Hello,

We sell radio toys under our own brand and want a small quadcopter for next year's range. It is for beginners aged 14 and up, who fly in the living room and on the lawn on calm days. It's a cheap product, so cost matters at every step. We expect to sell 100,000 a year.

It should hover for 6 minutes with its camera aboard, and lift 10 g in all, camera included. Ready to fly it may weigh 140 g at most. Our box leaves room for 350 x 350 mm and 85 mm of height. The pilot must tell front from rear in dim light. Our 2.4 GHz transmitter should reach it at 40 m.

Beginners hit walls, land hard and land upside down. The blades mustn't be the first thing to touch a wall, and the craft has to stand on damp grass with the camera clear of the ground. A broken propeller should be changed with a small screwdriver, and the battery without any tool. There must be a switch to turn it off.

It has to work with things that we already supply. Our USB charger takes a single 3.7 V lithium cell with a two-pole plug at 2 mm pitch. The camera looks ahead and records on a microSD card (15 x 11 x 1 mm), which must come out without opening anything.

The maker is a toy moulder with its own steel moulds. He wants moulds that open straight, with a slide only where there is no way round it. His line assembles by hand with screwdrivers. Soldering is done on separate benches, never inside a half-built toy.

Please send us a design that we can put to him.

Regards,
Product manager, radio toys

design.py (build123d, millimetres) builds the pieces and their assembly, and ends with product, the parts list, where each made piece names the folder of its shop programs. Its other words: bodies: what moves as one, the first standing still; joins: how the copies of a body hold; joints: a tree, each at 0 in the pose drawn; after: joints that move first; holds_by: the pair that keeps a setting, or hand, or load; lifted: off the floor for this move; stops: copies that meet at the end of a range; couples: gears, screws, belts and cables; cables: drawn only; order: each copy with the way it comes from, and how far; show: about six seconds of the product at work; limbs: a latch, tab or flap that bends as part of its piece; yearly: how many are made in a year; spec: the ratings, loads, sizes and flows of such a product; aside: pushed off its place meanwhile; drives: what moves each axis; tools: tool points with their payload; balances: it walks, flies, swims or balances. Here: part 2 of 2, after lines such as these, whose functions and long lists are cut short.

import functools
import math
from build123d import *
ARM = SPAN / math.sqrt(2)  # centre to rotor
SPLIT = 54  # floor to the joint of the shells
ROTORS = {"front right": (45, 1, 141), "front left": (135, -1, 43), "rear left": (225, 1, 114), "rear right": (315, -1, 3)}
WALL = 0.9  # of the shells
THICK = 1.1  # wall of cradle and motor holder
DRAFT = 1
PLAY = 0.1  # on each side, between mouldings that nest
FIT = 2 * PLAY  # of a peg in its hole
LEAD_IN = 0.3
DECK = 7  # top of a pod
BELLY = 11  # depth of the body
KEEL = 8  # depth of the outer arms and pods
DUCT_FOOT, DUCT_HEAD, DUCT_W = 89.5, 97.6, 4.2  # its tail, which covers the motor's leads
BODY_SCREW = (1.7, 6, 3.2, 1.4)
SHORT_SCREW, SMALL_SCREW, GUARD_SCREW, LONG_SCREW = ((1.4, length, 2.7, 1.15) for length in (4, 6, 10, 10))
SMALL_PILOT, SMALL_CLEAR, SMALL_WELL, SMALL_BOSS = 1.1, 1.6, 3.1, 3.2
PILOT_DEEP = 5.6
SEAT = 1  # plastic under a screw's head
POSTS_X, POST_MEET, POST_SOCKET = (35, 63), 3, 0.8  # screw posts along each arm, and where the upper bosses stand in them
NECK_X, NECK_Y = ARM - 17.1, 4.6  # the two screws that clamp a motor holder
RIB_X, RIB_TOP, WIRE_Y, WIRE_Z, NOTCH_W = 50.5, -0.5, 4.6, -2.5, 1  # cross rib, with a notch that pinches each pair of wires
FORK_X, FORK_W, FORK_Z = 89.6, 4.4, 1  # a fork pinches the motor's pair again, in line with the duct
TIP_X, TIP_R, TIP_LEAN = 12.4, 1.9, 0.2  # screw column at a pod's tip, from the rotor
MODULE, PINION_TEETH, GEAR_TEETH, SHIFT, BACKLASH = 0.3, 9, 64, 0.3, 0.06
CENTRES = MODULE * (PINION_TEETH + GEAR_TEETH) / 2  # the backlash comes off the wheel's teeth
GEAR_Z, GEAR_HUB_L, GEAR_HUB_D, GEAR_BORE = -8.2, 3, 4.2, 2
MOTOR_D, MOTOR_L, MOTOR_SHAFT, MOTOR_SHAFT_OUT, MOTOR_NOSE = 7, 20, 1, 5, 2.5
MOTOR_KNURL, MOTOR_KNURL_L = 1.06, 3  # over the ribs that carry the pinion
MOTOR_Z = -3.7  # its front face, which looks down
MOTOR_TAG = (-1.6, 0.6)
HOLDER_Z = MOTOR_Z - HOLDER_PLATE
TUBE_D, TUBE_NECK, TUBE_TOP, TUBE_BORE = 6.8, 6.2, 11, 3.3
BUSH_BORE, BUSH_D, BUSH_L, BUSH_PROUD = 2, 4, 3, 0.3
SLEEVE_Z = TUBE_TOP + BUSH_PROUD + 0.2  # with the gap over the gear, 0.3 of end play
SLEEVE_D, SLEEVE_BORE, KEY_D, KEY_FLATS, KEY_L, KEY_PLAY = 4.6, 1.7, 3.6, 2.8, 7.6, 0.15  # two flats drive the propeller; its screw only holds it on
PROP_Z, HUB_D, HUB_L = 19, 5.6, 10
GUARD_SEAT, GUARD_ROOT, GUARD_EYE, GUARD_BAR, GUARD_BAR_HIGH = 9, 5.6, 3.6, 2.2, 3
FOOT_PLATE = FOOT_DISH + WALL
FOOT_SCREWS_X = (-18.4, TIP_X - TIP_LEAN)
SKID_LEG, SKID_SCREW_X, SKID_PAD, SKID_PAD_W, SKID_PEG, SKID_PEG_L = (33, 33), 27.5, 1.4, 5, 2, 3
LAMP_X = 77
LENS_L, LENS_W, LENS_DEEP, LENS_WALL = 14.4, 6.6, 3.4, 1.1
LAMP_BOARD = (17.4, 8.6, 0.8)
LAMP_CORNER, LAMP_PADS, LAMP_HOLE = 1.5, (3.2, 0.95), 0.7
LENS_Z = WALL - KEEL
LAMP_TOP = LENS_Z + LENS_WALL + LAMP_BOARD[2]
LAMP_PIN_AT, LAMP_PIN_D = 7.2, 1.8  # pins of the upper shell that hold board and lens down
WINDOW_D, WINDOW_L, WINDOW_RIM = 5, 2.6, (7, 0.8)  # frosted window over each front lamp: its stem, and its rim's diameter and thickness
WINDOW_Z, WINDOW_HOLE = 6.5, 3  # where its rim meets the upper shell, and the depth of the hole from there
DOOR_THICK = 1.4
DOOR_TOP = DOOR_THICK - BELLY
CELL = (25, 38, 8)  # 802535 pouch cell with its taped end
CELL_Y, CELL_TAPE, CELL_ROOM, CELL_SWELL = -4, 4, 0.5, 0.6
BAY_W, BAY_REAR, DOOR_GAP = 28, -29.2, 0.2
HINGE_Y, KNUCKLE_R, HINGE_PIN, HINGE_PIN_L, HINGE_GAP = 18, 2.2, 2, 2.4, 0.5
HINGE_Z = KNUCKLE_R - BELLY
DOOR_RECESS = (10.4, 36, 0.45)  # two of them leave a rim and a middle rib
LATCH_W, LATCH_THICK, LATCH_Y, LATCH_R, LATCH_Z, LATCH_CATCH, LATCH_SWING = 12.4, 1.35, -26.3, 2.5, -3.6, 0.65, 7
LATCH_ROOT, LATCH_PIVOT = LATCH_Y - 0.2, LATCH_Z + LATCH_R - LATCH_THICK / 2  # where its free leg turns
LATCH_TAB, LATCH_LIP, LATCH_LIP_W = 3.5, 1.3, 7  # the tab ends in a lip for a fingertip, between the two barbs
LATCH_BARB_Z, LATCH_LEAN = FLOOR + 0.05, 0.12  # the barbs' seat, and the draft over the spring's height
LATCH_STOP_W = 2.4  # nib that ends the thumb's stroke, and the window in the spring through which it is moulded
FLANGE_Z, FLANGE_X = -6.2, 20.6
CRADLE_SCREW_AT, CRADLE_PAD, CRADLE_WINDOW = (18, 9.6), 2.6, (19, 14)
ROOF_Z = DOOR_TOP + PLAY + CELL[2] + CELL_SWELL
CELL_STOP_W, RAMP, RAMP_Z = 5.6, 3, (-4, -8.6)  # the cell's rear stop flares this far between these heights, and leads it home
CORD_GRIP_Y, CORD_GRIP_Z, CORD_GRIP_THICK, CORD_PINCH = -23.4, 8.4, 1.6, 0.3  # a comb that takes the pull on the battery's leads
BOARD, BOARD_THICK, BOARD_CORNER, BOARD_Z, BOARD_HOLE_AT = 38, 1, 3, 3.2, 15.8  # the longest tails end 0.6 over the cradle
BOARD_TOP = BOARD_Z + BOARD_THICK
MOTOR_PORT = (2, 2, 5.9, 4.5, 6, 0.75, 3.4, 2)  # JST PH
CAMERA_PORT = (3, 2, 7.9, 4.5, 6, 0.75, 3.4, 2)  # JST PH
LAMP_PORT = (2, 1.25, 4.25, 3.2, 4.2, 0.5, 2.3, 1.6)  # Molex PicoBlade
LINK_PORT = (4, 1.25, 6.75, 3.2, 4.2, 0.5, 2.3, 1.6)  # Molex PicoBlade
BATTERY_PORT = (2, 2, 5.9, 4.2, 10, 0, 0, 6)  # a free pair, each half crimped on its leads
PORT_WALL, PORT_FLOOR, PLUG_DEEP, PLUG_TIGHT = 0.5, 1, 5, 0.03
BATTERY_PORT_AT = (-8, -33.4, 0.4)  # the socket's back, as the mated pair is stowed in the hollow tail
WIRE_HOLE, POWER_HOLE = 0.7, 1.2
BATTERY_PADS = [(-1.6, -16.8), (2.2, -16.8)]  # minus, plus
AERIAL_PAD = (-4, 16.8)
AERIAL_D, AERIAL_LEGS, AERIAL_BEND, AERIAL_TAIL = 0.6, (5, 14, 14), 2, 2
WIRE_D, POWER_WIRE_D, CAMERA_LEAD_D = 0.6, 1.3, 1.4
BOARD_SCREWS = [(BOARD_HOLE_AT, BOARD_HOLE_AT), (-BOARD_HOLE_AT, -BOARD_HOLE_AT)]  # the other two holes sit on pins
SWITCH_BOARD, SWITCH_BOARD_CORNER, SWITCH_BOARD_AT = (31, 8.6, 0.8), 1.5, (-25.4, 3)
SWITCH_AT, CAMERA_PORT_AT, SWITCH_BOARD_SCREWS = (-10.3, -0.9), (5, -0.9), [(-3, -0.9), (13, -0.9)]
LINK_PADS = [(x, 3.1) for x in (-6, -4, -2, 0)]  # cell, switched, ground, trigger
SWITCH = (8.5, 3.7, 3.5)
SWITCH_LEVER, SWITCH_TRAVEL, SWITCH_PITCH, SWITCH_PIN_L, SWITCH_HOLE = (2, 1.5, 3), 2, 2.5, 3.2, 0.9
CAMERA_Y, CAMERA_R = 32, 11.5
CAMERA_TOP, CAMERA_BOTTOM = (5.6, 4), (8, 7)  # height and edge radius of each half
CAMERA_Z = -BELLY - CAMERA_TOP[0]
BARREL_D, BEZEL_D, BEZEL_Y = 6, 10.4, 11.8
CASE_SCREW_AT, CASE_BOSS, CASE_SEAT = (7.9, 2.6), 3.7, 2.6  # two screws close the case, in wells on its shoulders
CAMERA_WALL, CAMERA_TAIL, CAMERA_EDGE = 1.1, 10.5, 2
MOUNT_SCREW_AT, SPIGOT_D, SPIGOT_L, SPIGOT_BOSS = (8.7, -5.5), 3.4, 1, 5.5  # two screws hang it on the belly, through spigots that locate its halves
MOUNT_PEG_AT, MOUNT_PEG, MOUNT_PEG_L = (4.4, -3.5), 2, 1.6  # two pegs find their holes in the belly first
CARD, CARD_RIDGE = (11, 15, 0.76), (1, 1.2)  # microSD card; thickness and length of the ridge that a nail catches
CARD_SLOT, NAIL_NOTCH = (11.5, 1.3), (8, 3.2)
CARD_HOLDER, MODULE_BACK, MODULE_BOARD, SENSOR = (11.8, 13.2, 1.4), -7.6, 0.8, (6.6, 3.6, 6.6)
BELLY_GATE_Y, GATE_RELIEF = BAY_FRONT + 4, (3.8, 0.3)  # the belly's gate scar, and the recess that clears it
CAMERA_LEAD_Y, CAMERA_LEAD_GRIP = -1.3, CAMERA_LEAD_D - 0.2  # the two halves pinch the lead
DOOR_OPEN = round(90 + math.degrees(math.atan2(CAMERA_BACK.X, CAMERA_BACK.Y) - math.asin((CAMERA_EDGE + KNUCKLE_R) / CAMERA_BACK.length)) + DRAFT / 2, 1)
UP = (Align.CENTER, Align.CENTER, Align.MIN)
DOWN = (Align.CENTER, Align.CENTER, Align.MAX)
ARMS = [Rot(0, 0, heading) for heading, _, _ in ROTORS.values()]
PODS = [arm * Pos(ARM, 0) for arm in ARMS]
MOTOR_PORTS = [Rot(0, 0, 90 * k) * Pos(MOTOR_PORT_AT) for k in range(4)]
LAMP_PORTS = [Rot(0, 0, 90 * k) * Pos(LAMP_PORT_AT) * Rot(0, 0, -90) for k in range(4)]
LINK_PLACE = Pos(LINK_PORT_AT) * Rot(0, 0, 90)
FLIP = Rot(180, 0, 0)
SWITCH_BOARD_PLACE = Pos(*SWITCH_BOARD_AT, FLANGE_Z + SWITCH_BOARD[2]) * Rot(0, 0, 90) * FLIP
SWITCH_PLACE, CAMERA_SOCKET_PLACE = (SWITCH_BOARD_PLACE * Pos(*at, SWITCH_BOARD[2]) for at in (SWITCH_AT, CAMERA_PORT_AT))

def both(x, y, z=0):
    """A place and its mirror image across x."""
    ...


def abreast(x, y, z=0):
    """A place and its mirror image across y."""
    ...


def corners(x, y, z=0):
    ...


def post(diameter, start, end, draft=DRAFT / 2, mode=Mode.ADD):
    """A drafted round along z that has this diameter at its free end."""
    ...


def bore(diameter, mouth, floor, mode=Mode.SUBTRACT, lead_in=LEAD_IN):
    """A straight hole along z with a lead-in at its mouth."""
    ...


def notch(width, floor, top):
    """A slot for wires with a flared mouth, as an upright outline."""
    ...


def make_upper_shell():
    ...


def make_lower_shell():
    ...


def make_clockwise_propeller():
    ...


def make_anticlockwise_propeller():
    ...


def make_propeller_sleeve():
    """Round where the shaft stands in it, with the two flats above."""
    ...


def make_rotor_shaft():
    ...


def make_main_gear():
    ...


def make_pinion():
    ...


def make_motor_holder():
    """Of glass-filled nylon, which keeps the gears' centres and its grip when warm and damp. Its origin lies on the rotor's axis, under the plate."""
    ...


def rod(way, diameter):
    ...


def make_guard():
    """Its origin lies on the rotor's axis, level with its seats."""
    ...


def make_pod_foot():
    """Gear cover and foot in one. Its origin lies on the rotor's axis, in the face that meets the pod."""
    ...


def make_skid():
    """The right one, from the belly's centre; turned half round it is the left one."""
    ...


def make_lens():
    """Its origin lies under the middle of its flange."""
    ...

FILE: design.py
def make_lamp_window():
    """Frosted. Its origin lies in the face of its rim that meets the upper shell."""
    with BuildPart() as window:
        Cylinder(WINDOW_RIM[0] / 2, WINDOW_RIM[1], align=DOWN)
        post(WINDOW_D, 0, WINDOW_L)
        chamfer(window.edges().sort_by(Axis.Z)[-1], LEAD_IN)
        post(WINDOW_D - 2 * LENS_WALL, -WINDOW_RIM[1], WINDOW_L - LENS_WALL, mode=Mode.SUBTRACT)
    return window.part


def make_front_lamp_board():
    """It has an orange lamp on each face."""
    with BuildPart() as board:
        with BuildSketch():
            RectangleRounded(*LAMP_BOARD[:2], LAMP_CORNER)
            with Locations(*both(-LAMP_PADS[0], LAMP_PADS[1])):
                Circle(LAMP_HOLE / 2, mode=Mode.SUBTRACT)
        extrude(amount=LAMP_BOARD[2])
    return board.part


def make_rear_lamp_board():
    """The same board with one green lamp, on its lower face."""
    return make_front_lamp_board()


def latch_outline():
    """The latch seen from behind: drafted, and narrowed to the tab."""
    lip, half = LATCH_LIP_W / 2, LATCH_W / 2
    side = [(lip - LATCH_LEAN / 2, -BELLY - LATCH_TAB), (lip, -BELLY), (half, -BELLY), (half, LATCH_BARB_Z + 0.8), (half - LATCH_LEAN, LATCH_Z + LATCH_R + PLAY)]
    with BuildPart() as outline:
        with BuildSketch(Plane.XZ):
            Polygon(*side, *[(-x, z) for x, z in side[::-1]], align=None)
        extrude(amount=2 * BAY_W)
    return outline.part


def make_battery_door():
    """In the coordinates of the shells."""
    half, rear, inner = BAY_W / 2 - DOOR_GAP, BAY_REAR + DOOR_GAP, LATCH_R - LATCH_THICK
    back, tab, catch, barb = LATCH_Y - LATCH_R, -BELLY - LATCH_TAB, LATCH_BARB_Z, BAY_REAR - LATCH_CATCH
    stroke, lean = (LATCH_PIVOT + BELLY) * math.tan(math.radians(LATCH_SWING)), LATCH_LEAN
    with BuildPart() as latch:  # U spring with two barbs and a thumb tab
        with BuildSketch(Plane.YZ):
            with Locations((LATCH_Y, LATCH_Z)):
                Circle(LATCH_R)
                Circle(inner, mode=Mode.SUBTRACT)
                Rectangle(2 * LATCH_R, LATCH_R, align=(Align.CENTER, Align.MIN), mode=Mode.INTERSECT)
            Polygon((LATCH_Y + inner, LATCH_Z), (LATCH_Y + inner + 0.1, -BELLY), (LATCH_Y + LATCH_R + 0.1, -BELLY), (LATCH_Y + LATCH_R, LATCH_Z), align=None)
            Polygon((back, LATCH_Z), (back - lean, tab), (back + LATCH_THICK - lean, tab), (back + LATCH_THICK, LATCH_Z), align=None)
        extrude(amount=LATCH_W / 2, both=True)
        for side in (1, -1):
            with BuildSketch(Plane.YZ.offset(side * LATCH_LIP_W / 2)):
                Polygon((back, catch + 3), (barb, catch + 0.8), (barb, catch + 0.3), (back - lean, catch - 0.15), (back, catch - 0.15), align=None)
            extrude(amount=side * (LATCH_W - LATCH_LIP_W) / 2)
        with BuildSketch(Plane.YZ):
            Polygon((back, tab + 1.2), (back - LATCH_LIP, tab + 0.9), (back - LATCH_LIP, tab), (back, tab), align=None)
        extrude(amount=LATCH_LIP_W / 2, both=True)
        add(latch_outline(), mode=Mode.INTERSECT)
        with Locations((0, back + LATCH_THICK - 0.1, DOOR_THICK / 2 - BELLY)):
            Box(LATCH_STOP_W, 2 * LATCH_R, BELLY, align=(Align.CENTER, Align.MIN, Align.MIN), mode=Mode.SUBTRACT)
    with BuildPart() as door:
        with BuildSketch(Plane.YZ):  # plate, curled up round the hinge
            with Locations((HINGE_Y, HINGE_Z)):
                Circle(KNUCKLE_R)
                Circle(KNUCKLE_R - DOOR_THICK, mode=Mode.SUBTRACT)
                Rectangle(KNUCKLE_R, KNUCKLE_R, align=(Align.MIN, Align.MAX), mode=Mode.INTERSECT)
            with Locations((rear, -BELLY)):
                Rectangle(HINGE_Y - rear, DOOR_THICK, align=Align.MIN)
        extrude(amount=half, both=True)
        with BuildSketch(Plane.XY.offset(DOOR_TOP)):
            with Locations(*abreast(half / 2 - 0.5, CELL_Y + 1)):
                RectangleRounded(*DOOR_RECESS[:2], 1.5)
        extrude(amount=-DOOR_RECESS[2], mode=Mode.SUBTRACT)
        for side in (1, -1):
            with BuildSketch(Plane.YZ.offset(side * half)):  # lug
                with Locations((HINGE_Y, HINGE_Z)):
                    Circle(KNUCKLE_R)
                    Rectangle(KNUCKLE_R, KNUCKLE_R, align=Align.MAX)
            extrude(amount=-side * (WALL + 0.3))
            with BuildSketch(Plane.YZ.offset(side * half)):  # pin
                with Locations((HINGE_Y, HINGE_Z)):
                    Circle(HINGE_PIN / 2)
            extrude(amount=side * HINGE_PIN_L)
        chamfer([door.edges().sort_by(Axis.X)[k] for k in (0, -1)], LEAD_IN)
        with Locations((0, LATCH_Y + inner + 0.1, -BELLY)):
            Box(LATCH_W + 2, 2 * LATCH_R, DOOR_THICK, align=(Align.CENTER, Align.MAX, Align.MIN), mode=Mode.SUBTRACT)
            Box(LATCH_STOP_W, 2 * inner + 0.18 - stroke, DOOR_THICK, align=(Align.CENTER, Align.MAX, Align.MIN))
        add(latch.part)
    return door.part


def make_battery_cradle():
    """Bridge over the cell that carries the board and shuts the door's bearings. In the coordinates of the shells."""
    inner, top, foot = CELL[0] / 2 + CELL_ROOM, ROOF_Z + THICK, DOOR_TOP + 0.05
    front, stop, lean = CELL_Y + CELL[1] / 2 + CELL_ROOM, CELL_Y - CELL[1] / 2 - CELL_ROOM, 0.1
    skirt, rear, (knee, toe) = FLANGE_Z + THICK / 2, stop - THICK - RAMP, RAMP_Z
    comb_top = CORD_GRIP_Z + POWER_WIRE_D + 1
    with BuildPart() as cradle:
        with BuildSketch(Plane.XZ.offset(-front)):
            Polygon((inner + THICK + lean, FLANGE_Z), (inner + THICK, top), (0, top), (0, ROOF_Z), (inner, ROOF_Z), (inner + lean, foot), (inner + THICK, foot), align=None)
            mirror(about=Plane.YZ)
        extrude(amount=front - rear)
        with Locations((0, stop - THICK, ROOF_Z)):  # the roof ends with the cell: plug and leads go up into the tail
            Box(2 * inner, RAMP, THICK, align=(Align.CENTER, Align.MAX, Align.MIN), mode=Mode.SUBTRACT)
        with BuildSketch(Plane.YZ):  # front wall
            Polygon((front + lean, skirt), (front + lean + THICK, skirt), (front + THICK, top), (front - 1, top), (front - 1, ROOF_Z), (front, ROOF_Z), align=None)
        extrude(amount=inner + THICK / 2, both=True)
        with BuildSketch(Plane.YZ.offset(-inner - THICK / 2)):  # stop behind the cell
            Polygon((rear, toe), (stop - RAMP, toe), (stop - lean / 2, knee), (stop, ROOF_Z), (stop - THICK, ROOF_Z), (stop - THICK - lean / 2, knee + 0.4), (rear, toe + 0.4), align=None)
        extrude(amount=CELL_STOP_W)
        with BuildSketch(Plane.XY.offset(FLANGE_Z)):
            with Locations((0, -BOARD_HOLE_AT - 2.4)):
                RectangleRounded(2 * FLANGE_X, HINGE_Y + BOARD_HOLE_AT + 4.8, 2, align=(Align.CENTER, Align.MIN))
            Rectangle(2 * (inner + THICK / 2), 2 * BOARD, mode=Mode.SUBTRACT)
            with Locations((0, front)):
                Rectangle(BAY_W, BOARD, align=(Align.CENTER, Align.MIN), mode=Mode.SUBTRACT)
        extrude(amount=THICK)
        with Locations(*[(side * (BAY_W + HINGE_PIN_L + PLAY) / 2, HINGE_Y, FLANGE_Z) for side in (1, -1)]):  # caps over the door's pins
            Box(HINGE_PIN_L - PLAY, HINGE_PIN, FLANGE_Z - HINGE_Z - HINGE_PIN / 2 - PLAY, align=DOWN)
        with Locations(*corners(*CRADLE_SCREW_AT)):
            post(SMALL_BOSS + 0.4, FLANGE_Z + THICK, FLANGE_Z + CRADLE_PAD, DRAFT)
            Hole(SMALL_CLEAR / 2)
        with Locations(*corners(BOARD_HOLE_AT, BOARD_HOLE_AT)):
            post(SMALL_BOSS + 0.2, FLANGE_Z + THICK, BOARD_Z, DRAFT)
        with BuildSketch(Plane.XY.offset(FLANGE_Z + THICK)):  # webs that tie the posts to the walls
            with Locations(*corners((inner + THICK / 2 + BOARD_HOLE_AT) / 2, BOARD_HOLE_AT - 0.9)):
                Rectangle(BOARD_HOLE_AT - inner - THICK / 2, THICK + 0.2)
        extrude(amount=ROOF_Z - FLANGE_Z - THICK, taper=DRAFT)
        with Locations(*BOARD_SCREWS):
            bore(SMALL_PILOT, BOARD_Z, BOARD_Z - PILOT_DEEP)
        with Locations(*[(-x, y) for x, y in BOARD_SCREWS]):
            post(SMALL_CLEAR - 2 * PLAY, BOARD_Z, BOARD_TOP + 0.5, 2)
        with BuildSketch(Plane.XY.offset(ROOF_Z)):
            with Locations((0, CELL_Y)), GridLocations(1, CRADLE_WINDOW[1] + 3, 1, 2):
                RectangleRounded(*CRADLE_WINDOW, 2)
        extrude(amount=THICK, mode=Mode.SUBTRACT)
        middle = sum(x for x, _ in BATTERY_PADS) / 2
        with BuildSketch(Plane.XY.offset(top)):  # comb for the battery's leads
            with Locations((middle, CORD_GRIP_Y)):
                Rectangle(BATTERY_PADS[1][0] - BATTERY_PADS[0][0] + 5, CORD_GRIP_THICK + 0.3)
        extrude(amount=comb_top - top, taper=DRAFT * 0.7)
        for z, length, thick in ((top, 2 * (inner + THICK / 2), THICK + 0.2), (CORD_GRIP_Z - 3, 7, THICK)):  # its web to the side walls
            with BuildSketch(Plane.XY.offset(z)):
                with Locations((0, CORD_GRIP_Y)):
                    Rectangle(length, thick)
        loft(ruled=True)
        for x, _ in BATTERY_PADS:
            slot = notch(POWER_WIRE_D - CORD_PINCH, CORD_GRIP_Z - POWER_WIRE_D * 0.7, comb_top)
            extrude(Plane.XZ.offset(-CORD_GRIP_Y) * Pos(x, 0) * slot, amount=CORD_GRIP_THICK, both=True, mode=Mode.SUBTRACT)
    return cradle.part


def camera_body(side, inset=0):
    high, edge = CAMERA_TOP if side > 0 else CAMERA_BOTTOM
    radius, tail = CAMERA_R - inset, CAMERA_TAIL - inset
    with BuildPart() as half:
        with BuildSketch():
            with BuildLine():
                CenterArc((0, 0), radius, 0, 180)
                Polyline((-radius, 0), (-radius, -tail), (radius, -tail), (radius, 0))
            make_face()
        extrude(amount=high - inset, dir=(0, 0, side), taper=DRAFT)
        fillet(half.faces().sort_by(Axis.Z)[-1 if side > 0 else 0].edges().sort_by(Axis.Y)[1:], edge - inset)
        fillet([rim for rim in half.faces().sort_by(Axis.Y)[0].edges() if abs(rim.center().Z) > PLAY], CAMERA_EDGE - inset)
    return half.part


def camera_half(side):
    """One half of the case, with half of the lens bezel and of each port."""
    with BuildPart() as half:
        with BuildSketch(Plane.XZ.offset(-BEZEL_Y)):
            Circle(BEZEL_D / 2)
        extrude(amount=BEZEL_Y / 2)
        chamfer(half.edges().sort_by(Axis.Y)[-1], 0.8)
        split(bisect_by=Plane.XY, keep=Keep.TOP if side > 0 else Keep.BOTTOM)
        add(camera_body(side))
        add(camera_body(side, CAMERA_WALL), mode=Mode.SUBTRACT)
        add(camera_ports(), mode=Mode.SUBTRACT)
    return half.part


def camera_ports():
    """For the lens, the lead, and the microSD card with a notch for a nail under it."""
    with BuildPart() as ports:
        with BuildSketch(Plane.XZ.offset(-BEZEL_Y - 1)):
            Circle((BARREL_D + FIT) / 2)
        extrude(amount=CAMERA_R / 2)
        with BuildSketch(Plane.YZ.offset(-CAMERA_R - 1)):
            with Locations((CAMERA_LEAD_Y, 0)):
                Circle(CAMERA_LEAD_GRIP / 2)
        extrude(amount=CAMERA_WALL + 2)
        with BuildSketch(Plane.XZ.offset(CAMERA_TAIL + 1)):
            Ellipse(NAIL_NOTCH[0] / 2, NAIL_NOTCH[1])
            split(bisect_by=Plane.XZ)
            Rectangle(*CARD_SLOT)
        extrude(amount=-CAMERA_WALL - 1.2)
    return ports.part


def side_bosses(at, diameter, height):
    """A pair of bosses from the camera's joint into one half, each run into its side wall."""
    with BuildPart() as bosses:
        with BuildSketch():
            with Locations(at):
                Circle(diameter / 2)
                Rectangle(CAMERA_R - at[0], diameter, align=(Align.MIN, Align.CENTER))
            mirror(about=Plane.YZ)
        extrude(amount=abs(height), dir=(0, 0, math.copysign(1, height)), taper=-DRAFT * 0.6)
    return bosses.part


def mount_wells(width, below):
    """The driver's way to the two screws that hang the camera, open to its sides."""
    with BuildPart() as wells:
        with BuildSketch(Plane.XY.offset(-below)):
            with Locations(*abreast(MOUNT_SCREW_AT[0] + width, MOUNT_SCREW_AT[1])):
                SlotCenterToCenter(2 * width, width)
        extrude(amount=CAMERA_BOTTOM[0], dir=(0, 0, -1), taper=-DRAFT * 0.6)
    return wells.part


def make_camera_top():
    high, board_top = CAMERA_TOP[0], CARD_HOLDER[2] / 2 + MODULE_BOARD
    with BuildPart() as inside:
        add([side_bosses(CASE_SCREW_AT, CASE_BOSS, high), side_bosses(MOUNT_SCREW_AT, SPIGOT_D + FIT, high)])
        add(Pos(0, 0, board_top + 0.05) * side_bosses(CASE_SCREW_AT, SMALL_WELL + 2 * CAMERA_WALL, high))  # their shoulders hold the module's board down
        for end, low in ((MODULE_BACK - FIT, board_top - MODULE_BOARD), (MODULE_BACK + 2, board_top + 0.05)):  # two stepped ribs take its rear edge
            with BuildSketch(Plane.XY.offset(low)):
                with Locations(*abreast(MOUNT_PEG_AT[0], end)):
                    Rectangle(CAMERA_WALL, CAMERA_TAIL + end, align=(Align.CENTER, Align.MAX))
            extrude(amount=high, taper=-DRAFT * 0.7)
        add(camera_body(1, CAMERA_WALL / 2), mode=Mode.INTERSECT)
    with BuildPart() as top:
        add([camera_half(1), inside.part])
        with Locations(*abreast(*MOUNT_SCREW_AT)):
            post(SPIGOT_D + PLAY, high / 2, high, DRAFT)
            Cylinder(SPIGOT_D / 2, SPIGOT_L, align=DOWN)
        chamfer(top.edges().group_by(Axis.Z)[0], FIT)
        with Locations(*abreast(*MOUNT_PEG_AT)):
            post(MOUNT_PEG, high, high + MOUNT_PEG_L)
        chamfer(top.edges().group_by(Axis.Z)[-1], LEAD_IN)
        with Locations((0, BELLY_GATE_Y - CAMERA_Y)):
            post(GATE_RELIEF[0] + CAMERA_WALL, high - CAMERA_WALL / 2, high - CAMERA_WALL - GATE_RELIEF[1], DRAFT)
            post(GATE_RELIEF[0], high, high - GATE_RELIEF[1], DRAFT, Mode.SUBTRACT)
        with Locations(*abreast(*CASE_SCREW_AT)):
            post(SMALL_WELL, high + 1, CASE_SEAT, mode=Mode.SUBTRACT)
        with Locations(*abreast(*CASE_SCREW_AT), *abreast(*MOUNT_SCREW_AT)):
            Hole(SMALL_CLEAR / 2)
    return top.part


def make_camera_bottom():
    floor = -CAMERA_BOTTOM[0]
    with BuildPart() as inside:
        add([side_bosses(CASE_SCREW_AT, CASE_BOSS, floor), side_bosses(MOUNT_SCREW_AT, SPIGOT_BOSS, floor)])
        with BuildSketch(Plane.XY.offset(-CARD_HOLDER[2] / 2)):  # rib under the card's holder
            with Locations((0, MOUNT_SCREW_AT[1])):
                Rectangle(2 * MOUNT_SCREW_AT[0], CAMERA_WALL)
        extrude(amount=-floor, dir=(0, 0, -1), taper=-DRAFT * 0.6)
        add(camera_body(-1, CAMERA_WALL / 2), mode=Mode.INTERSECT)
    with BuildPart() as bottom:
        add([camera_half(-1), inside.part])
        with Locations(*abreast(*MOUNT_SCREW_AT)):
            Hole((SPIGOT_D + FIT) / 2)
        add(mount_wells(SPIGOT_D + FIT, SPIGOT_L + 0.6), mode=Mode.SUBTRACT)
        with Locations(*abreast(*CASE_SCREW_AT)):
            bore(SMALL_PILOT, 0, CASE_SEAT - SMALL_SCREW[1] - 0.6)
    return bottom.part


# ---------------------------------------------------------------- Control board


def pins(port):
    """The x of each pin of a connector."""
    poles, pitch = port[:2]
    return [(k - (poles - 1) / 2) * pitch for k in range(poles)]


def make_control_board():
    with BuildPart() as board:
        with BuildSketch():
            RectangleRounded(BOARD, BOARD, BOARD_CORNER)
            with Locations(*corners(BOARD_HOLE_AT, BOARD_HOLE_AT)):
                Circle(SMALL_CLEAR / 2, mode=Mode.SUBTRACT)
            for places, port in ((MOTOR_PORTS, MOTOR_PORT), (LAMP_PORTS, LAMP_PORT), ([LINK_PLACE], LINK_PORT)):
                with Locations(*places), Locations(*[(x, 0) for x in pins(port)]):
                    Circle(port[5] / 2, mode=Mode.SUBTRACT)
            with Locations(*BATTERY_PADS):
                Circle(POWER_HOLE / 2, mode=Mode.SUBTRACT)
            with Locations(AERIAL_PAD):
                Circle(WIRE_HOLE / 2, mode=Mode.SUBTRACT)
        extrude(amount=BOARD_THICK)
    return board.part


def make_switch_board():
    with BuildPart() as board:
        with BuildSketch():
            RectangleRounded(*SWITCH_BOARD[:2], SWITCH_BOARD_CORNER)
            with Locations(*SWITCH_BOARD_SCREWS):
                Circle(SMALL_CLEAR / 2, mode=Mode.SUBTRACT)
            with Locations(SWITCH_AT), GridLocations(SWITCH_PITCH, 1, 3, 1):
                Circle(SWITCH_HOLE / 2, mode=Mode.SUBTRACT)
            with Locations(CAMERA_PORT_AT), Locations(*[(x, 0) for x in pins(CAMERA_PORT)]):
                Circle(CAMERA_PORT[5] / 2, mode=Mode.SUBTRACT)
            with Locations(*LINK_PADS):
                Circle(WIRE_HOLE / 2, mode=Mode.SUBTRACT)
        extrude(amount=SWITCH_BOARD[2])
    return board.part


def make_aerial():
    """A quarter wave at 2.4 GHz; its origin is where it enters the board's upper face."""
    rise, ahead, across = AERIAL_LEGS
    with BuildLine() as way:
        FilletPolyline((0, 0, -AERIAL_TAIL), (0, 0, rise), (0, ahead, rise), (across, ahead, rise), radius=AERIAL_BEND)
    return rod(way.wire(), AERIAL_D)


# ---------------------------------------------------------------- Bought parts


def make_screw(diameter, length, head, high):
    with BuildPart() as screw:
        with BuildSketch(Plane.XZ):
            with BuildLine():
                Polyline((head * 0.34, high), (0, high), (0, -length), (0.15, -length), (diameter / 2, 0.8 * diameter - length), (diameter / 2, 0), (head / 2, 0), (head / 2, high / 2))
                TangentArc((head / 2, high / 2), (head * 0.34, high), tangent=(0, 1))
            make_face()
        revolve(axis=Axis.Z)
        with Locations((0, 0, high)), PolarLocations(0, 2, 0, 180):
            Box(head * 0.55, head * 0.13, high * 0.6, align=DOWN, mode=Mode.SUBTRACT)
    return screw.part


def make_bush():
    with BuildPart() as bush:
        Cylinder(BUSH_D / 2, BUSH_L, align=UP)
        chamfer(bush.edges().filter_by(GeomType.CIRCLE), 0.2)
        Hole(BUSH_BORE / 2)
    return bush.part


def make_motor_can():
    """The front face lies on z = 0 and the shaft points to +z."""
    with BuildPart() as can:
        Cylinder(MOTOR_D / 2, MOTOR_L, align=DOWN)
        fillet(can.edges().group_by(Axis.Z)[-1], 0.4)
        Cylinder(MOTOR_NOSE / 2, 0.5, align=UP)
        with Locations((0, 0, -MOTOR_L)):
            Cylinder(MOTOR_D / 2 - 0.5, 0.8, mode=Mode.SUBTRACT)  # the brush cap lies inside the rim
        with Locations(*both(*MOTOR_TAG, 0.4 - MOTOR_L)):
            Cylinder(0.35, 1.3, align=DOWN)
        with Locations((0, 0, 0.5)):
            Hole(MOTOR_SHAFT / 2 + 0.03, MOTOR_L - 1.5)
    return can.part


def make_motor_shaft():
    with BuildPart() as shaft:
        with Locations((0, 0, MOTOR_SHAFT_OUT)):
            Cylinder(MOTOR_SHAFT / 2, MOTOR_SHAFT_OUT + MOTOR_L - 3, align=DOWN)
        chamfer(shaft.edges().group_by(Axis.Z)[-1], 0.1)
        with BuildSketch(Plane.XY.offset(MOTOR_SHAFT_OUT - LEAD_IN)):
            with PolarLocations(MOTOR_KNURL / 2 - 0.1, 10):
                RegularPolygon(0.1, 4)
        extrude(amount=-MOTOR_KNURL_L)
    return shaft.part


def make_cell():
    with BuildPart() as cell:
        with Locations((0, CELL_TAPE / 2)):
            Box(CELL[0], CELL[1] - CELL_TAPE, CELL[2], align=UP)
        fillet(cell.edges().filter_by(Axis.Y), 2)
        with Locations((0, (CELL_TAPE - CELL[1]) / 2, 0.6)):
            Box(CELL[0] - 1.5, CELL_TAPE, CELL[2] - 1.2, align=UP)
    return cell.part


def make_switch_body():
    with BuildPart() as body:
        Box(*SWITCH, align=UP)
        with Locations((0, 0, SWITCH[2])):
            Box(SWITCH_LEVER[0] + SWITCH_TRAVEL, SWITCH_LEVER[1] + 0.2, 1, align=DOWN, mode=Mode.SUBTRACT)
        with GridLocations(SWITCH_PITCH, 1, 3, 1):
            Box(0.6, 0.4, SWITCH_PIN_L, align=DOWN)
    return body.part


def make_switch_lever():
    with BuildPart() as lever:
        with Locations((-SWITCH_TRAVEL / 2, 0, SWITCH[2] - 0.95)):
            Box(*SWITCH_LEVER[:2], SWITCH_LEVER[2] + 0.95, align=UP)
    return lever.part


def plug_nose(port, tight=0):
    """The part of a plug that enters its socket, with the key on one side."""
    length, width, high = port[2:5]
    deep = min(high - PORT_FLOOR, PLUG_DEEP)
    with BuildPart() as nose:
        with Locations((0, 0, high)):
            Box(length - 2 * PORT_WALL + tight, width - 2 * PORT_WALL, deep, align=DOWN)
            Box(1.2, width / 2 - 0.25, deep, align=(Align.CENTER, Align.MIN, Align.MAX))
    return nose.part


def make_socket(port):
    hole, tail = port[5:7]
    with BuildPart() as socket:
        Box(*port[2:5], align=UP)
        add(plug_nose(port), mode=Mode.SUBTRACT)
        if tail:
            with Locations(*[(x, 0) for x in pins(port)]):
                Cylinder(hole / 2 - 0.1, tail, align=DOWN)
    return socket.part


def make_plug(port):
    """Its grip ends in a flange as large as the socket."""
    length, width, high, _, _, grip = port[2:]
    with BuildPart() as plug:
        add(plug_nose(port, PLUG_TIGHT))
        with Locations((0, 0, high)):
            Box(length - 2 * PORT_WALL, width - 2 * PORT_WALL, grip, align=UP)
        with Locations((0, 0, high + grip)):
            Box(length, width, 0.7, align=DOWN)
    return plug.part


def make_camera_module():
    """A flat board with the card's holder under it, and sensor and lens at its front edge."""
    width, length, thick = CARD_HOLDER
    ahead = (Align.CENTER, Align.MIN, Align.CENTER)
    with BuildPart() as module:
        with Locations((0, MODULE_BACK, MODULE_BOARD / 2)):
            Box(width, length, thick + MODULE_BOARD, align=ahead)
        with Locations((0, -CAMERA_TAIL)):
            Box(CARD[0] - PLUG_TIGHT, CARD[1], CARD[2] + 0.04, align=ahead, mode=Mode.SUBTRACT)
        with Locations((0, MODULE_BACK + length)):
            Box(*SENSOR, align=ahead)
        with BuildSketch(Plane.XZ.offset(0.3 - BEZEL_Y)):
            Circle(BARREL_D / 2)
        extrude(amount=BEZEL_Y - MODULE_BACK - length - SENSOR[1])
        with Locations(Plane.XZ.offset(0.3 - BEZEL_Y)):
            Cone(BARREL_D / 2 - 0.9, 1.2, 0.8, align=UP, mode=Mode.SUBTRACT)
    return module.part


def make_memory_card():
    """Its origin lies in the middle of its outer end."""
    with BuildPart() as card:
        Box(*CARD, align=(Align.CENTER, Align.MIN, Align.CENTER))
        with Locations((0, 0, CARD[2] / 2)):
            Box(CARD[0], CARD_RIDGE[1], CARD_RIDGE[0], align=(Align.CENTER, Align.MIN, Align.MAX))
    return card.part


# ---------------------------------------------------------------- Assembly

BODY = Pos(0, 0, SPLIT)
BATTERY_SOCKET_PLACE = Pos(BATTERY_PORT_AT) * Rot(0, 90, 0) * Rot(0, 0, -90)
CAMERA_PLACE = Pos(0, CAMERA_Y, CAMERA_Z)

if __name__ == "__main__":
    arms, pods, on_board = [BODY * arm for arm in ARMS], [BODY * pod for pod in PODS], BODY * Pos(0, 0, BOARD_TOP)
    blades = [Pos(pod.position) * Rot(0, 0, heading) for pod, (_, _, heading) in zip(pods, ROTORS.values())]
    motors = [pod * Pos(-CENTRES, 0, MOTOR_Z) * FLIP for pod in pods]
    lamps = [arm * Pos(LAMP_X, 0, LAMP_TOP) * FLIP for arm in arms]
    clockwise, anticlockwise, sleeve = make_clockwise_propeller(), make_anticlockwise_propeller(), make_propeller_sleeve()
    shaft, gear, pinion, holder, bush = make_rotor_shaft(), make_main_gear(), make_pinion(), make_motor_holder(), make_bush()
    can, motor_shaft, guard, foot, skid = make_motor_can(), make_motor_shaft(), make_guard(), make_pod_foot(), make_skid()
    lens, lamp_window, front_lamp, rear_lamp = make_lens(), make_lamp_window(), make_front_lamp_board(), make_rear_lamp_board()
    motor_socket, motor_plug, lamp_socket, lamp_plug = make_socket(MOTOR_PORT), make_plug(MOTOR_PORT), make_socket(LAMP_PORT), make_plug(LAMP_PORT)
    body_screw, short_screw, small_screw, guard_screw, long_screw = (make_screw(*size) for size in (BODY_SCREW, SHORT_SCREW, SMALL_SCREW, GUARD_SCREW, LONG_SCREW))
    assembly = Compound(children=[
        BODY * make_lower_shell(),  # Lower shell-1
        BODY * make_upper_shell(),  # Upper shell-1
        BODY * make_battery_door(),  # Battery door-1
        BODY * make_battery_cradle(),  # Battery cradle-1
        *[place * Pos(0, 0, PROP_Z) * anticlockwise for place in blades[::2]],  # Anticlockwise propeller
        *[place * Pos(0, 0, PROP_Z) * clockwise for place in blades[1::2]],  # Clockwise propeller
        *[place * Pos(0, 0, SLEEVE_Z) * sleeve for place in blades],  # Propeller sleeve
        *[place * Pos(0, 0, PROP_Z + KEY_L + SEAT) * short_screw for place in blades],  # Propeller screw
        *[pod * Pos(0, 0, GEAR_Z) * shaft for pod in pods],  # Rotor shaft
        *[pod * Pos(0, 0, GEAR_Z) * gear for pod in pods],  # Main gear
        *[pod * Pos(0, 0, HOLDER_Z) * holder for pod in pods],  # Motor holder
        *[pod * Pos(0, 0, HOLDER_Z - BUSH_PROUD) * bush for pod in pods],  # Lower bush
        *[pod * Pos(0, 0, TUBE_TOP + BUSH_PROUD - BUSH_L) * bush for pod in pods],  # Upper bush
        *[place * can for place in motors],  # Motor can
        *[place * motor_shaft for place in motors],  # Motor shaft
        *[pod * Pos(-CENTRES, 0, MOTOR_Z - MOTOR_SHAFT_OUT) * Rot(0, 0, 180) * pinion for pod in pods],  # Pinion
        *[pod * Pos(0, 0, GUARD_SEAT) * guard for pod in pods],  # Guard
        *[pod * Pos(TIP_X, 0, GUARD_SEAT + GUARD_ROOT) * guard_screw for pod in pods],  # Guard screw
        *[pod * Pos(0, 0, -KEEL) * foot for pod in pods],  # Pod foot
        *[pod * Pos(x, 0, -KEEL - FOOT_PLATE) * FLIP * small_screw for pod in pods for x in FOOT_SCREWS_X],  # Foot screw
        *[arm * Pos(at) * FLIP * small_screw for arm in arms for at in both(NECK_X, NECK_Y, HOLDER_Z - SEAT)],  # Pod screw
        *[arm * Pos(x, 0, POST_MEET - SEAT) * FLIP * body_screw for arm in arms for x in POSTS_X],  # Shell screw
        *[BODY * Rot(0, 0, turn) * Pos(0, 0, -BELLY) * skid for turn in (0, 180)],  # Skid
        *[BODY * Pos(at) * FLIP * body_screw for at in corners(SKID_SCREW_X, SKID_LEG[1], -BELLY - SKID_PAD)],  # Skid screw
        *[arm * Pos(LAMP_X, 0, LENS_Z) * lens for arm in arms],  # Lens
        *[arm * Pos(LAMP_X, 0, WINDOW_Z) * lamp_window for arm in arms[:2]],  # Lamp window
        *[place * front_lamp for place in lamps[:2]],  # Front lamp board
        *[place * rear_lamp for place in lamps[2:]],  # Rear lamp board
        *[BODY * Pos(at) * small_screw for at in corners(*CRADLE_SCREW_AT, FLANGE_Z + CRADLE_PAD)],  # Cradle screw
        BODY * Pos(0, 0, BOARD_Z) * make_control_board(),  # Control board-1
        *[on_board * Pos(at) * small_screw for at in BOARD_SCREWS],  # Board screw
        on_board * Pos(AERIAL_PAD) * make_aerial(),  # Aerial-1
        *[on_board * place * motor_socket for place in MOTOR_PORTS],  # Motor socket
        *[on_board * place * motor_plug for place in MOTOR_PORTS],  # Motor plug
        *[on_board * place * lamp_socket for place in LAMP_PORTS],  # Lamp socket
        *[on_board * place * lamp_plug for place in LAMP_PORTS],  # Lamp plug
        on_board * LINK_PLACE * make_socket(LINK_PORT),  # Link socket-1
        on_board * LINK_PLACE * make_plug(LINK_PORT),  # Link plug-1
        BODY * Pos(0, CELL_Y, DOOR_TOP + 0.05) * make_cell(),  # Cell-1
        BODY * BATTERY_SOCKET_PLACE * make_socket(BATTERY_PORT),  # Battery socket-1
        BODY * BATTERY_SOCKET_PLACE * make_plug(BATTERY_PORT),  # Battery plug-1
        BODY * SWITCH_BOARD_PLACE * make_switch_board(),  # Switch board-1
        *[BODY * SWITCH_BOARD_PLACE * Pos(at) * FLIP * short_screw for at in SWITCH_BOARD_SCREWS],  # Switch board screw
        BODY * SWITCH_PLACE * make_switch_body(),  # Switch body-1
        BODY * SWITCH_PLACE * make_switch_lever(),  # Switch lever-1
        BODY * CAMERA_SOCKET_PLACE * make_socket(CAMERA_PORT),  # Camera socket-1
        BODY * CAMERA_SOCKET_PLACE * make_plug(CAMERA_PORT),  # Camera plug-1
        BODY * CAMERA_PLACE * make_camera_top(),  # Camera top-1
        BODY * CAMERA_PLACE * make_camera_bottom(),  # Camera bottom-1
        BODY * CAMERA_PLACE * make_camera_module(),  # Camera module-1
        BODY * CAMERA_PLACE * Pos(0, -CAMERA_TAIL) * make_memory_card(),  # Memory card-1
        *[BODY * CAMERA_PLACE * Pos(at) * small_screw for at in abreast(*CASE_SCREW_AT, CASE_SEAT)],  # Case screw
        *[BODY * CAMERA_PLACE * Pos(at) * FLIP * long_screw for at in abreast(*MOUNT_SCREW_AT, -SPIGOT_L)],  # Camera screw
    ])


# ---------------------------------------------------------------- Product

FOUR = range(1, 5)
ABOVE, BELOW = [0, 0, 1], [0, 0, -1]
PROPELLERS = ["Anticlockwise propeller-1", "Clockwise propeller-1", "Anticlockwise propeller-2", "Clockwise propeller-2"]
LAMP_BOARDS = ["Front lamp board-1", "Front lamp board-2", "Rear lamp board-1", "Rear lamp board-2"]
MOTOR = "coreless motor 7 x 20, shaft 1 with knurled end, 3.7 V, 55000 rpm"  # two are timed for each sense, told by their leads

DOOR_ASIDE = {name: [0, 0, -SPLIT] for name in ("Battery door-1", "latch")}
SLIDE_SWITCH = "slide switch SPDT, 8.5 x 3.7, 2 mm travel, lever 3, 0.5 A"


def world(place, point=(0, 0, 0)):
    return [round(v, 3) for v in (BODY * place * Pos(point)).position]


def copies(name, count=4):
    return [f"{name}-{k + 1}" for k in range(count)]


def put(names, side, travel=40):
    return {"put": names, "from": side, "travel": travel}


def moulded(name, material, finish="white plastic"):
    return {name: {"folder": name.lower().replace(" ", "_"), "material": material, "finish": finish}}


def connector(name, kind, grams):
    return {f"{name} {part}": {"bought": f"{kind}, {part}", "material": "PA6", "finish": "ivory plastic", "grams": grams} for part in ("socket", "plug")}


def wire(diameter, colour, *stations):
    """Each station is a frame, a point in it and the wire's direction there."""
    through = [["frame", world(place, point), [round(v, 3) for v in (Rot(*place.orientation) * Pos(Vector(way).normalized())).position]] for place, point, way in stations]
    return {"d": diameter, "finish": f"{colour} plastic", "through": through}


def plug_end(place, port, pin):
    return place, (pins(port)[pin], 0, port[4] + port[7]), ABOVE


def motor_wire(k, pin, colour):
    """Over from its plug, through the rib's notch, past the lamp's pins, through the fork and up the duct."""
    arm, y, bend = ARMS[k], (WIRE_D / 2, -WIRE_D / 2)[pin], 2.2
    plug = plug_end(Pos(0, 0, BOARD_TOP) * MOTOR_PORTS[k], MOTOR_PORT, pin)
    crest = (arm.inverse() * plug[0] * Pos(plug[1])).position + (bend, 0, bend)
    tag = (ARM - CENTRES + MOTOR_TAG[0] - 0.3, math.copysign(MOTOR_TAG[1], y), MOTOR_Z + MOTOR_L + 0.55)
    way = [(crest, (1, 0, 0)), ((24.5, WIRE_Y + y, 10.8), (1, 0, -1)), ((POSTS_X[0], WIRE_Y + y, 4), (1, 0, -0.7)), ((RIB_X, WIRE_Y + y, WIRE_Z), (1, 0, 0)),
           ((LAMP_X, WIRE_Y - 0.6 + y, -0.5), (1, -0.1, 0.1)), ((LAMP_X + LAMP_PIN_AT, LAMP_PIN_D + 0.2 + y, 0.3), (1, -0.5, 0.1)),
           ((FORK_X - 1, y, FORK_Z), (1, -0.1, 0.1)), ((FORK_X + 0.6, y, FORK_Z + 0.2), (1, 0, 0.2)), ((DUCT_FOOT + 4.5, y, DECK), (0.35, 0, 1)),
           ((DUCT_HEAD, tag[1], tag[2] - 1), (0.6, 0, 0.8)), (tag, (1, 0, 0))]
    return wire(WIRE_D, colour, plug, *[(arm, *station) for station in way])


def lamp_wire(k, pin, colour):
    arm, y = ARMS[k], (WIRE_D / 2, -WIRE_D / 2)[pin]
    return wire(WIRE_D, colour, plug_end(Pos(0, 0, BOARD_TOP) * LAMP_PORTS[k], LAMP_PORT, pin),
                (arm, (21.5, y - WIRE_Y, 12.4), (1, 0, -0.1)), (arm, (POSTS_X[0], y - WIRE_Y, 3.5), (1, 0, -0.7)), (arm, (RIB_X, y - WIRE_Y, WIRE_Z), (1, 0, 0)),
                (arm, (LAMP_X - LAMP_PIN_AT - 1, y + 0.6 - WIRE_Y, -0.5), (1, 0.2, 0)), (arm, (LAMP_X - LAMP_PADS[0], math.copysign(LAMP_PADS[1], y), LAMP_TOP), BELOW))


def link_wire(pin, colour):
    """From its plug on the control board, over that board's edge and down into the switch board."""
    plug = plug_end(Pos(0, 0, BOARD_TOP) * LINK_PLACE, LINK_PORT, pin)
    start, pad = (plug[0] * Pos(plug[1])).position, (SWITCH_BOARD_PLACE * Pos(LINK_PADS[pin])).position
    across = Vector(pad.X - start.X, pad.Y - start.Y)
    crest = start + across / 2 + Vector(0, 0, across.length / 2)
    return wire(WIRE_D, colour, plug, (Location(), crest, across), (Location(), start + across, BELOW), (Location(), pad, BELOW))


def battery_lead(pin, colour):
    """From the board through the comb, then a free loop of 40 mm to the socket, whose mouth hangs 30 mm out of the open bay."""
    (x, y), (back, row, level) = BATTERY_PADS[pin], BATTERY_PORT_AT
    row, bend, turn, far = row - pins(BATTERY_PORT)[pin], (CORD_GRIP_Z - level) / 2, 5.5 + 2 * pin, back - 7
    grip = CORD_GRIP_Y - CORD_GRIP_THICK
    loop = [((x, y + BOARD_TOP - CORD_GRIP_Z, CORD_GRIP_Z), (0, -1, 0)), ((x, grip, CORD_GRIP_Z), (0, -1, 0)), ((x - turn, grip - turn, CORD_GRIP_Z), (-1, -0.2, 0)),
            ((far, row, CORD_GRIP_Z), (-1, 0, 0)), ((far - bend, row, level + bend), BELOW), ((far, row, level), (1, 0, 0))]
    return wire(POWER_WIRE_D, colour, (Location(), (x, y, BOARD_TOP), ABOVE), *[(Location(), *station) for station in loop], (BATTERY_SOCKET_PLACE, (pins(BATTERY_PORT)[pin], 0, 0), ABOVE))


def cell_lead(pin, colour):
    """The cell's own lead, about 40 mm, folded up into the tail beside the latch."""
    plug = plug_end(BATTERY_SOCKET_PLACE, BATTERY_PORT, pin)
    mouth, x, y, z = (plug[0] * Pos(plug[1])).position, CELL[0] / 2 - 3.5, CELL_Y - CELL[1] / 2, DOOR_TOP + CELL[2] / 2
    bend, turn, crest = 4.3, 4 + 1.6 * pin, mouth.Z + 9
    loop = [((x + bend, mouth.Y, mouth.Z), (1, 0, 0)), ((x + 2 * bend, mouth.Y + 0.5, crest - bend), (0, 0.25, 1)), ((x + bend, (mouth.Y + y - turn) / 2, crest), (-1, 0.3, 0)),
            ((x, y - turn - 0.6, crest - bend), (0, 0.2, -1)), ((x, y - turn, z + 4), BELOW), ((x, y, z + 4 - turn), (0, 1, 0))]
    return wire(POWER_WIRE_D, colour, plug, *[(Location(), *station) for station in loop])


def drive_steps(k):
    return [
        {"group": f"motor {k}", "steps": [{"put": [f"Motor can-{k}", f"Motor shaft-{k}"]}, put([f"Pinion-{k}"], BELOW, 8)]},
        {"group": f"gear shaft {k}", "steps": [{"put": [f"Rotor shaft-{k}"]}, put([f"Main gear-{k}"], ABOVE, 30)]},
        {"group": f"drive {k}", "steps": [
            {"put": [f"Motor holder-{k}"]}, put([f"Lower bush-{k}"], BELOW, 8), put([f"Upper bush-{k}"], ABOVE, 8),
            put([f"@motor {k}"], ABOVE, 25), put([f"@gear shaft {k}"], BELOW, 30), put([f"Propeller sleeve-{k}"], ABOVE, 12)]},
    ]


def spin(*turns):
    """The turns that each rotor has made, in its own sense."""
    return {f"{name} rotor": sense * 360 * count for (name, (_, sense, _)), count in zip(ROTORS.items(), turns)}


product = {
    "name": "X-5 toy quadcopter",
    "yearly": 100000,
    "pieces": {
        **moulded("Lower shell", "ABS"), **moulded("Upper shell", "ABS"), **moulded("Battery door", "ABS"), **moulded("Battery cradle", "ABS"),
        **moulded("Clockwise propeller", "PP"), **moulded("Anticlockwise propeller", "PP"), **moulded("Guard", "PP"), **moulded("Skid", "PP"),
        **moulded("Propeller sleeve", "acetal (POM)"), **moulded("Main gear", "acetal (POM)"), **moulded("Pinion", "PA6", "ivory plastic"),
        **moulded("Motor holder", "PA6-GF30"), **moulded("Pod foot", "ABS"), **moulded("Lens", "PC", "clear"),
        **moulded("Lamp window", "PC", "clear"),  # frosted by its etched mould
        **moulded("Camera top", "ABS"), **moulded("Camera bottom", "ABS"),
        "Rotor shaft": {"folder": "rotor_shaft", "material": "bolt steel 23MnB4", "finish": "blackened steel"},
        "Aerial": {"folder": "aerial", "material": "copper", "finish": "tin"},
        "Control board": {"folder": "control_board", "material": "FR4", "finish": "red plastic"},
        "Switch board": {"folder": "switch_board", "material": "FR4", "finish": "red plastic"},
        "Front lamp board": {"folder": "front_lamp_board", "material": "FR4", "finish": "white plastic"},
        "Rear lamp board": {"folder": "rear_lamp_board", "material": "FR4", "finish": "white plastic"},
        "Motor can": {"bought": MOTOR, "material": "steel, nickel plated", "finish": "nickel", "grams": 3.3},
        "Motor shaft": {"bought": MOTOR, "material": "stainless steel", "finish": "steel", "grams": 0.18},
        **{name: {"bought": "sintered bronze bush 2 x 4 x 3", "material": "sintered bronze", "finish": "bronze", "grams": 0.19} for name in ("Lower bush", "Upper bush")},
        "Cell": {"bought": "lithium polymer pouch cell 802535, 3.7 V, 500 mAh, 25 C, with protection board and leads", "material": "cell in aluminium foil", "finish": "aluminium", "grams": 14},
        "Switch body": {"bought": SLIDE_SWITCH, "material": "zinc steel", "finish": "zinc steel", "grams": 0.24},
        "Switch lever": {"bought": SLIDE_SWITCH, "material": "pom", "finish": "black plastic", "grams": 0.04},
        "Camera module": {"bought": "camera module 0.3 MP with lens and microSD card holder, 3.7 V 0.5 W", "material": "FR4 and plastic", "finish": "black plastic", "grams": 1.5},
        "Memory card": {"bought": "microSD card 15 x 11 x 1, 2 GB", "material": "epoxy", "finish": "black plastic", "grams": 0.25},
        **connector("Motor", "JST PH connector, 2 poles at 2 mm, 2 A", 0.1),
        **connector("Lamp", "PicoBlade connector, 2 poles at 1.25 mm, 1 A", 0.04),
        **connector("Link", "PicoBlade connector, 4 poles at 1.25 mm, 1 A", 0.06),
        **connector("Camera", "JST PH connector, 3 poles at 2 mm, 2 A", 0.14),
        **connector("Battery", "inline battery connector, 2 solid pins at 2 mm, crimped, 9 A", 0.25),
        **{f"{name} screw": {"bought": "TAPPING {}x{}".format(*size)} for name, size in (
            ("Shell", BODY_SCREW), ("Skid", BODY_SCREW), ("Pod", SMALL_SCREW), ("Foot", SMALL_SCREW), ("Cradle", SMALL_SCREW), ("Board", SMALL_SCREW),
            ("Switch board", SHORT_SCREW), ("Case", SMALL_SCREW), ("Guard", GUARD_SCREW), ("Camera", LONG_SCREW))},
        "Propeller screw": {"bought": "TAPPING {}x{}".format(*SHORT_SCREW), "finish": "blackened steel"},
    },
    "bodies": {
        "frame": ["Lower shell-1"],
        **{f"{name} rotor": [PROPELLERS[k - 1], f"Propeller sleeve-{k}", f"Propeller screw-{k}", f"Rotor shaft-{k}", f"Main gear-{k}"] for k, name in zip(FOUR, ROTORS)},
        **{f"{name} motor": [f"Motor shaft-{k}", f"Pinion-{k}"] for k, name in zip(FOUR, ROTORS)},
        "door": ["Battery door-1"],
        "switch": ["Switch lever-1"],
    },
    "joins": [
        *[[f"{inner}-{k}", f"{outer}-{k}", "press"] for k in FOUR for inner, outer in (
            ("Lower bush", "Motor holder"), ("Upper bush", "Motor holder"), ("Motor can", "Motor holder"), ("Motor shaft", "Pinion"),
            ("Rotor shaft", "Main gear"), ("Rotor shaft", "Propeller sleeve"), ("Motor plug", "Motor socket"), ("Lamp plug", "Lamp socket"))],
        *[[name, "Lower shell-1", "press"] for name in LAMP_BOARDS],
        *[[name, "Upper shell-1", "press"] for name in copies("Lamp window", 2)],
        *[[name, "Control board-1", "solder"] for name in (*copies("Motor socket"), *copies("Lamp socket"), "Link socket-1", "Aerial-1")],
        *[[name, "Switch board-1", "solder"] for name in ("Switch body-1", "Camera socket-1")],
        *[[f"{name} plug-1", f"{name} socket-1", "press"] for name in ("Battery", "Camera", "Link")], ["Memory card-1", "Camera module-1", "press"],
    ],
    "joints": [
        *[{"name": f"{name} rotor", "type": "hinge", "on": "frame", "moves": f"{name} rotor", "at": world(pod), "axis": ABOVE} for name, pod in zip(ROTORS, PODS)],
        *[{"name": f"{name} motor", "type": "hinge", "on": "frame", "moves": f"{name} motor", "at": world(pod, (-CENTRES, 0, MOTOR_Z)), "axis": ABOVE} for name, pod in zip(ROTORS, PODS)],
        {"name": "door", "type": "hinge", "on": "frame", "moves": "door", "at": world(Pos(0, HINGE_Y, HINGE_Z)), "axis": [1, 0, 0], "range": [0, DOOR_OPEN],
         "after": {"latch": LATCH_SWING}, "holds_by": ["latch", "Lower shell-1"], "lifted": True},  # opened with the craft on its back
        {"name": "switch", "type": "slide", "on": "frame", "moves": "switch", "at": world(SWITCH_PLACE), "axis": [0, 1, 0], "range": [0, SWITCH_TRAVEL],
         "holds_by": ["Switch lever-1", "Switch body-1"]},
    ],
    "limbs": [{"name": "latch", "of": "Battery door-1", "box": [[-LATCH_W / 2 - 0.3, BAY_REAR - LATCH_LIP, -BELLY - LATCH_TAB - 0.3], [LATCH_W / 2 + 0.3, LATCH_ROOT, LATCH_Z + LATCH_R + 0.3]],
               "at": world(Pos(0, LATCH_ROOT, LATCH_PIVOT)), "axis": [1, 0, 0], "range": [0, LATCH_SWING]}],
    "stops": [{"joint": "door", "at": 0, "between": ["Battery door-1", "Battery cradle-1"]}, {"joint": "door", "at": DOOR_OPEN, "between": ["Battery door-1", "Camera bottom-1"]},
              *[{"joint": "switch", "at": end, "between": ["Switch lever-1", "Switch body-1"]} for end in (0, SWITCH_TRAVEL)]],
    "couples": [{"follows": f"{name} motor", "drive": f"{name} rotor", "ratio": -GEAR_TEETH / PINION_TEETH, "between": [f"Pinion-{k}", f"Main gear-{k}"]} for k, name in zip(FOUR, ROTORS)],
    # A motor gives 0.65 mN m at 1.1 A and 0.74 at 1.25 A; through 64 : 9 at 85% that is 3.9 and 4.5 mN m.
    # Hovering takes 3.15 mN m at 5000 rpm; a full cell gives 6100 rpm and about 180 g of thrust, 1.4 times the weight.
    "drives": [{"joint": f"{name} rotor", "by": [f"Motor can-{k}", f"Motor shaft-{k}"], "rated": 0.0039, "peak": 0.0045, "speed": 36000, "brake": False} for k, name in zip(FOUR, ROTORS)],
    "tools": [{"on": "Lower shell-1", "at": world(Pos(0, 0, -BELLY)), "payload_kg": 0.01}],
    "balances": True,
    # Rails: VBAT, 3.7 V from the cell (its protection board cuts off at 8 A), 5.3 A at full throttle, by the 9 A plug and 24 AWG to J1;
    # SWITCHED, 150 mA through the slide switch on its own board, by the link's four wires and J10; +2V8, 60 mA from regulator U4, for controller U1,
    # motion sensor U2 and receiver U3. SWITCHED enables U4 and feeds the camera: with the switch off, all gates fall, the rotors stop and the cell rests.
    # Motors, 1.25 A each at full speed: MOSFETs Q1 to Q4 with diodes D1 to D4, sockets J2 to J5, a pair of wires along each arm. No brakes, no encoders.
    # U1 reads the cell's current on shunt R11 each millisecond, and narrows the pulses to keep it under 7 A (1.7 A a motor) while the rotors run up.
    # A caught rotor would draw 4 to 5 A: when the current lies 40% over what the throttle explains for 0.2 s, U1 stops all four until the throttle is closed.
    # Lamps, 15 mA each, two on each front board and one on each rear: MOSFET Q5, sockets J6 to J9, a second pair along each arm.
    # Camera, 140 mA and its trigger: J10, the link, the socket in the belly, its lead. It records on its card.
    "cables": [
        *[motor_wire(k, pin, colour) for k, (_, sense, _) in enumerate(ROTORS.values()) for pin, colour in enumerate(("white", "black") if sense > 0 else ("red", "blue"))],
        *[lamp_wire(k, pin, colour) for k in range(4) for pin, colour in enumerate(("red", "yellow"))],
        *[lead(pin, colour) for lead in (cell_lead, battery_lead) for pin, colour in enumerate(("black", "red"))],
        *[link_wire(pin, colour) for pin, colour in enumerate(("red", "white", "black", "yellow"))],
        wire(CAMERA_LEAD_D, "white", plug_end(CAMERA_SOCKET_PLACE, CAMERA_PORT, 1), (Location(), (SWITCH_BOARD_AT[0], 13, CAMERA_Z - 2.6), (0.1, 1, 0)),
             (CAMERA_PLACE, (-CAMERA_R - 1, CAMERA_LEAD_Y, 0), (1, 0, 0)), (CAMERA_PLACE, (-CARD_HOLDER[0] / 2, CAMERA_LEAD_Y, MODULE_BOARD), (1, 0, 0.2))),
    ],
    "order": [
        *[step for k in FOUR for step in drive_steps(k)],
        # Every lead is soldered on the bench: the battery's to the control board, the link's to the switch board, the lamps' to theirs
        {"group": "board", "steps": [{"put": ["Control board-1"]}, put([*copies("Motor socket"), *copies("Lamp socket"), "Link socket-1", "Aerial-1"], ABOVE, 12)]},
        {"group": "switch board", "steps": [{"put": ["Switch board-1"]}, put(["Switch body-1", "Switch lever-1"], BELOW, 12), put(["Camera socket-1"], BELOW, 12)]},
        {"group": "camera", "steps": [{"put": ["Camera bottom-1"]}, put(["Camera module-1"], ABOVE, 15), put(["Camera top-1"], ABOVE, 15), put(copies("Case screw", 2), ABOVE, 15)]},
        {"group": "upper shell", "steps": [{"put": ["Upper shell-1"]}, put(copies("Lamp window", 2), BELOW, 15)]},
        {"put": ["Lower shell-1"]},
        put(copies("Lens"), ABOVE, 20), put(LAMP_BOARDS, ABOVE, 20),
        put(["@switch board"], ABOVE, 20), put(copies("Switch board screw", 2), ABOVE, 20), put(["Battery door-1"], ABOVE, 20),
        put(["Battery cradle-1"], ABOVE, 25), put(copies("Cradle screw"), ABOVE, 20),
        *[put([f"@drive {k}"], ABOVE, 25) for k in FOUR],
        put(["@board"], ABOVE, 20), put(copies("Board screw", 2), ABOVE, 20), put(["Battery socket-1"], ABOVE, 20),
        put([*copies("Motor plug"), *copies("Lamp plug"), "Link plug-1"], ABOVE, 20),
        put(["@upper shell"], ABOVE), put([*copies("Shell screw", 8), *copies("Pod screw", 8)], BELOW, 25),
        put(copies("Pod foot"), BELOW, 10), put(copies("Foot screw", 8), BELOW, 30),
        put(copies("Skid", 2), BELOW, 10), put(copies("Skid screw"), BELOW),
        put(["@camera"], BELOW), put(copies("Camera screw", 2), BELOW), put(["Camera plug-1"], BELOW, 10), put(["Memory card-1"], [0, -1, 0], 16),
        put(copies("Guard"), ABOVE, 20), put(copies("Guard screw"), ABOVE, 20),
        put(PROPELLERS, ABOVE, 15), put(copies("Propeller screw"), ABOVE, 15),
        # Last, the user joins the cell's plug to the socket outside the bay, tucks the pair into the tail and lays the cell in.
        {"put": ["Battery plug-1"], "path": [[6, 0, 0], [0, 0, -5], [-8, 10, 0], [0, 0, -20]], "aside": DOOR_ASIDE},
        {**put(["Cell-1"], BELOW, 20), "aside": DOOR_ASIDE},
    ],
    "show": [
        {"move": {"switch": SWITCH_TRAVEL}, "seconds": 0.5}, {"light": True, "seconds": 0.5},
        {"move": spin(1, 1, 1, 1), "seconds": 1, "steady": True}, {"move": spin(5, 5, 5, 5), "seconds": 1.5, "steady": True},
        {"move": spin(8, 8, 10, 10), "seconds": 1.5, "steady": True}, {"move": spin(13, 11, 15, 13), "seconds": 1.5, "steady": True},
    ],
    "spec": {"grams": 125, "size": [318, 318, 83], "volts": 3.7, "watts": 14.5, "run_hours": 0.1},
}
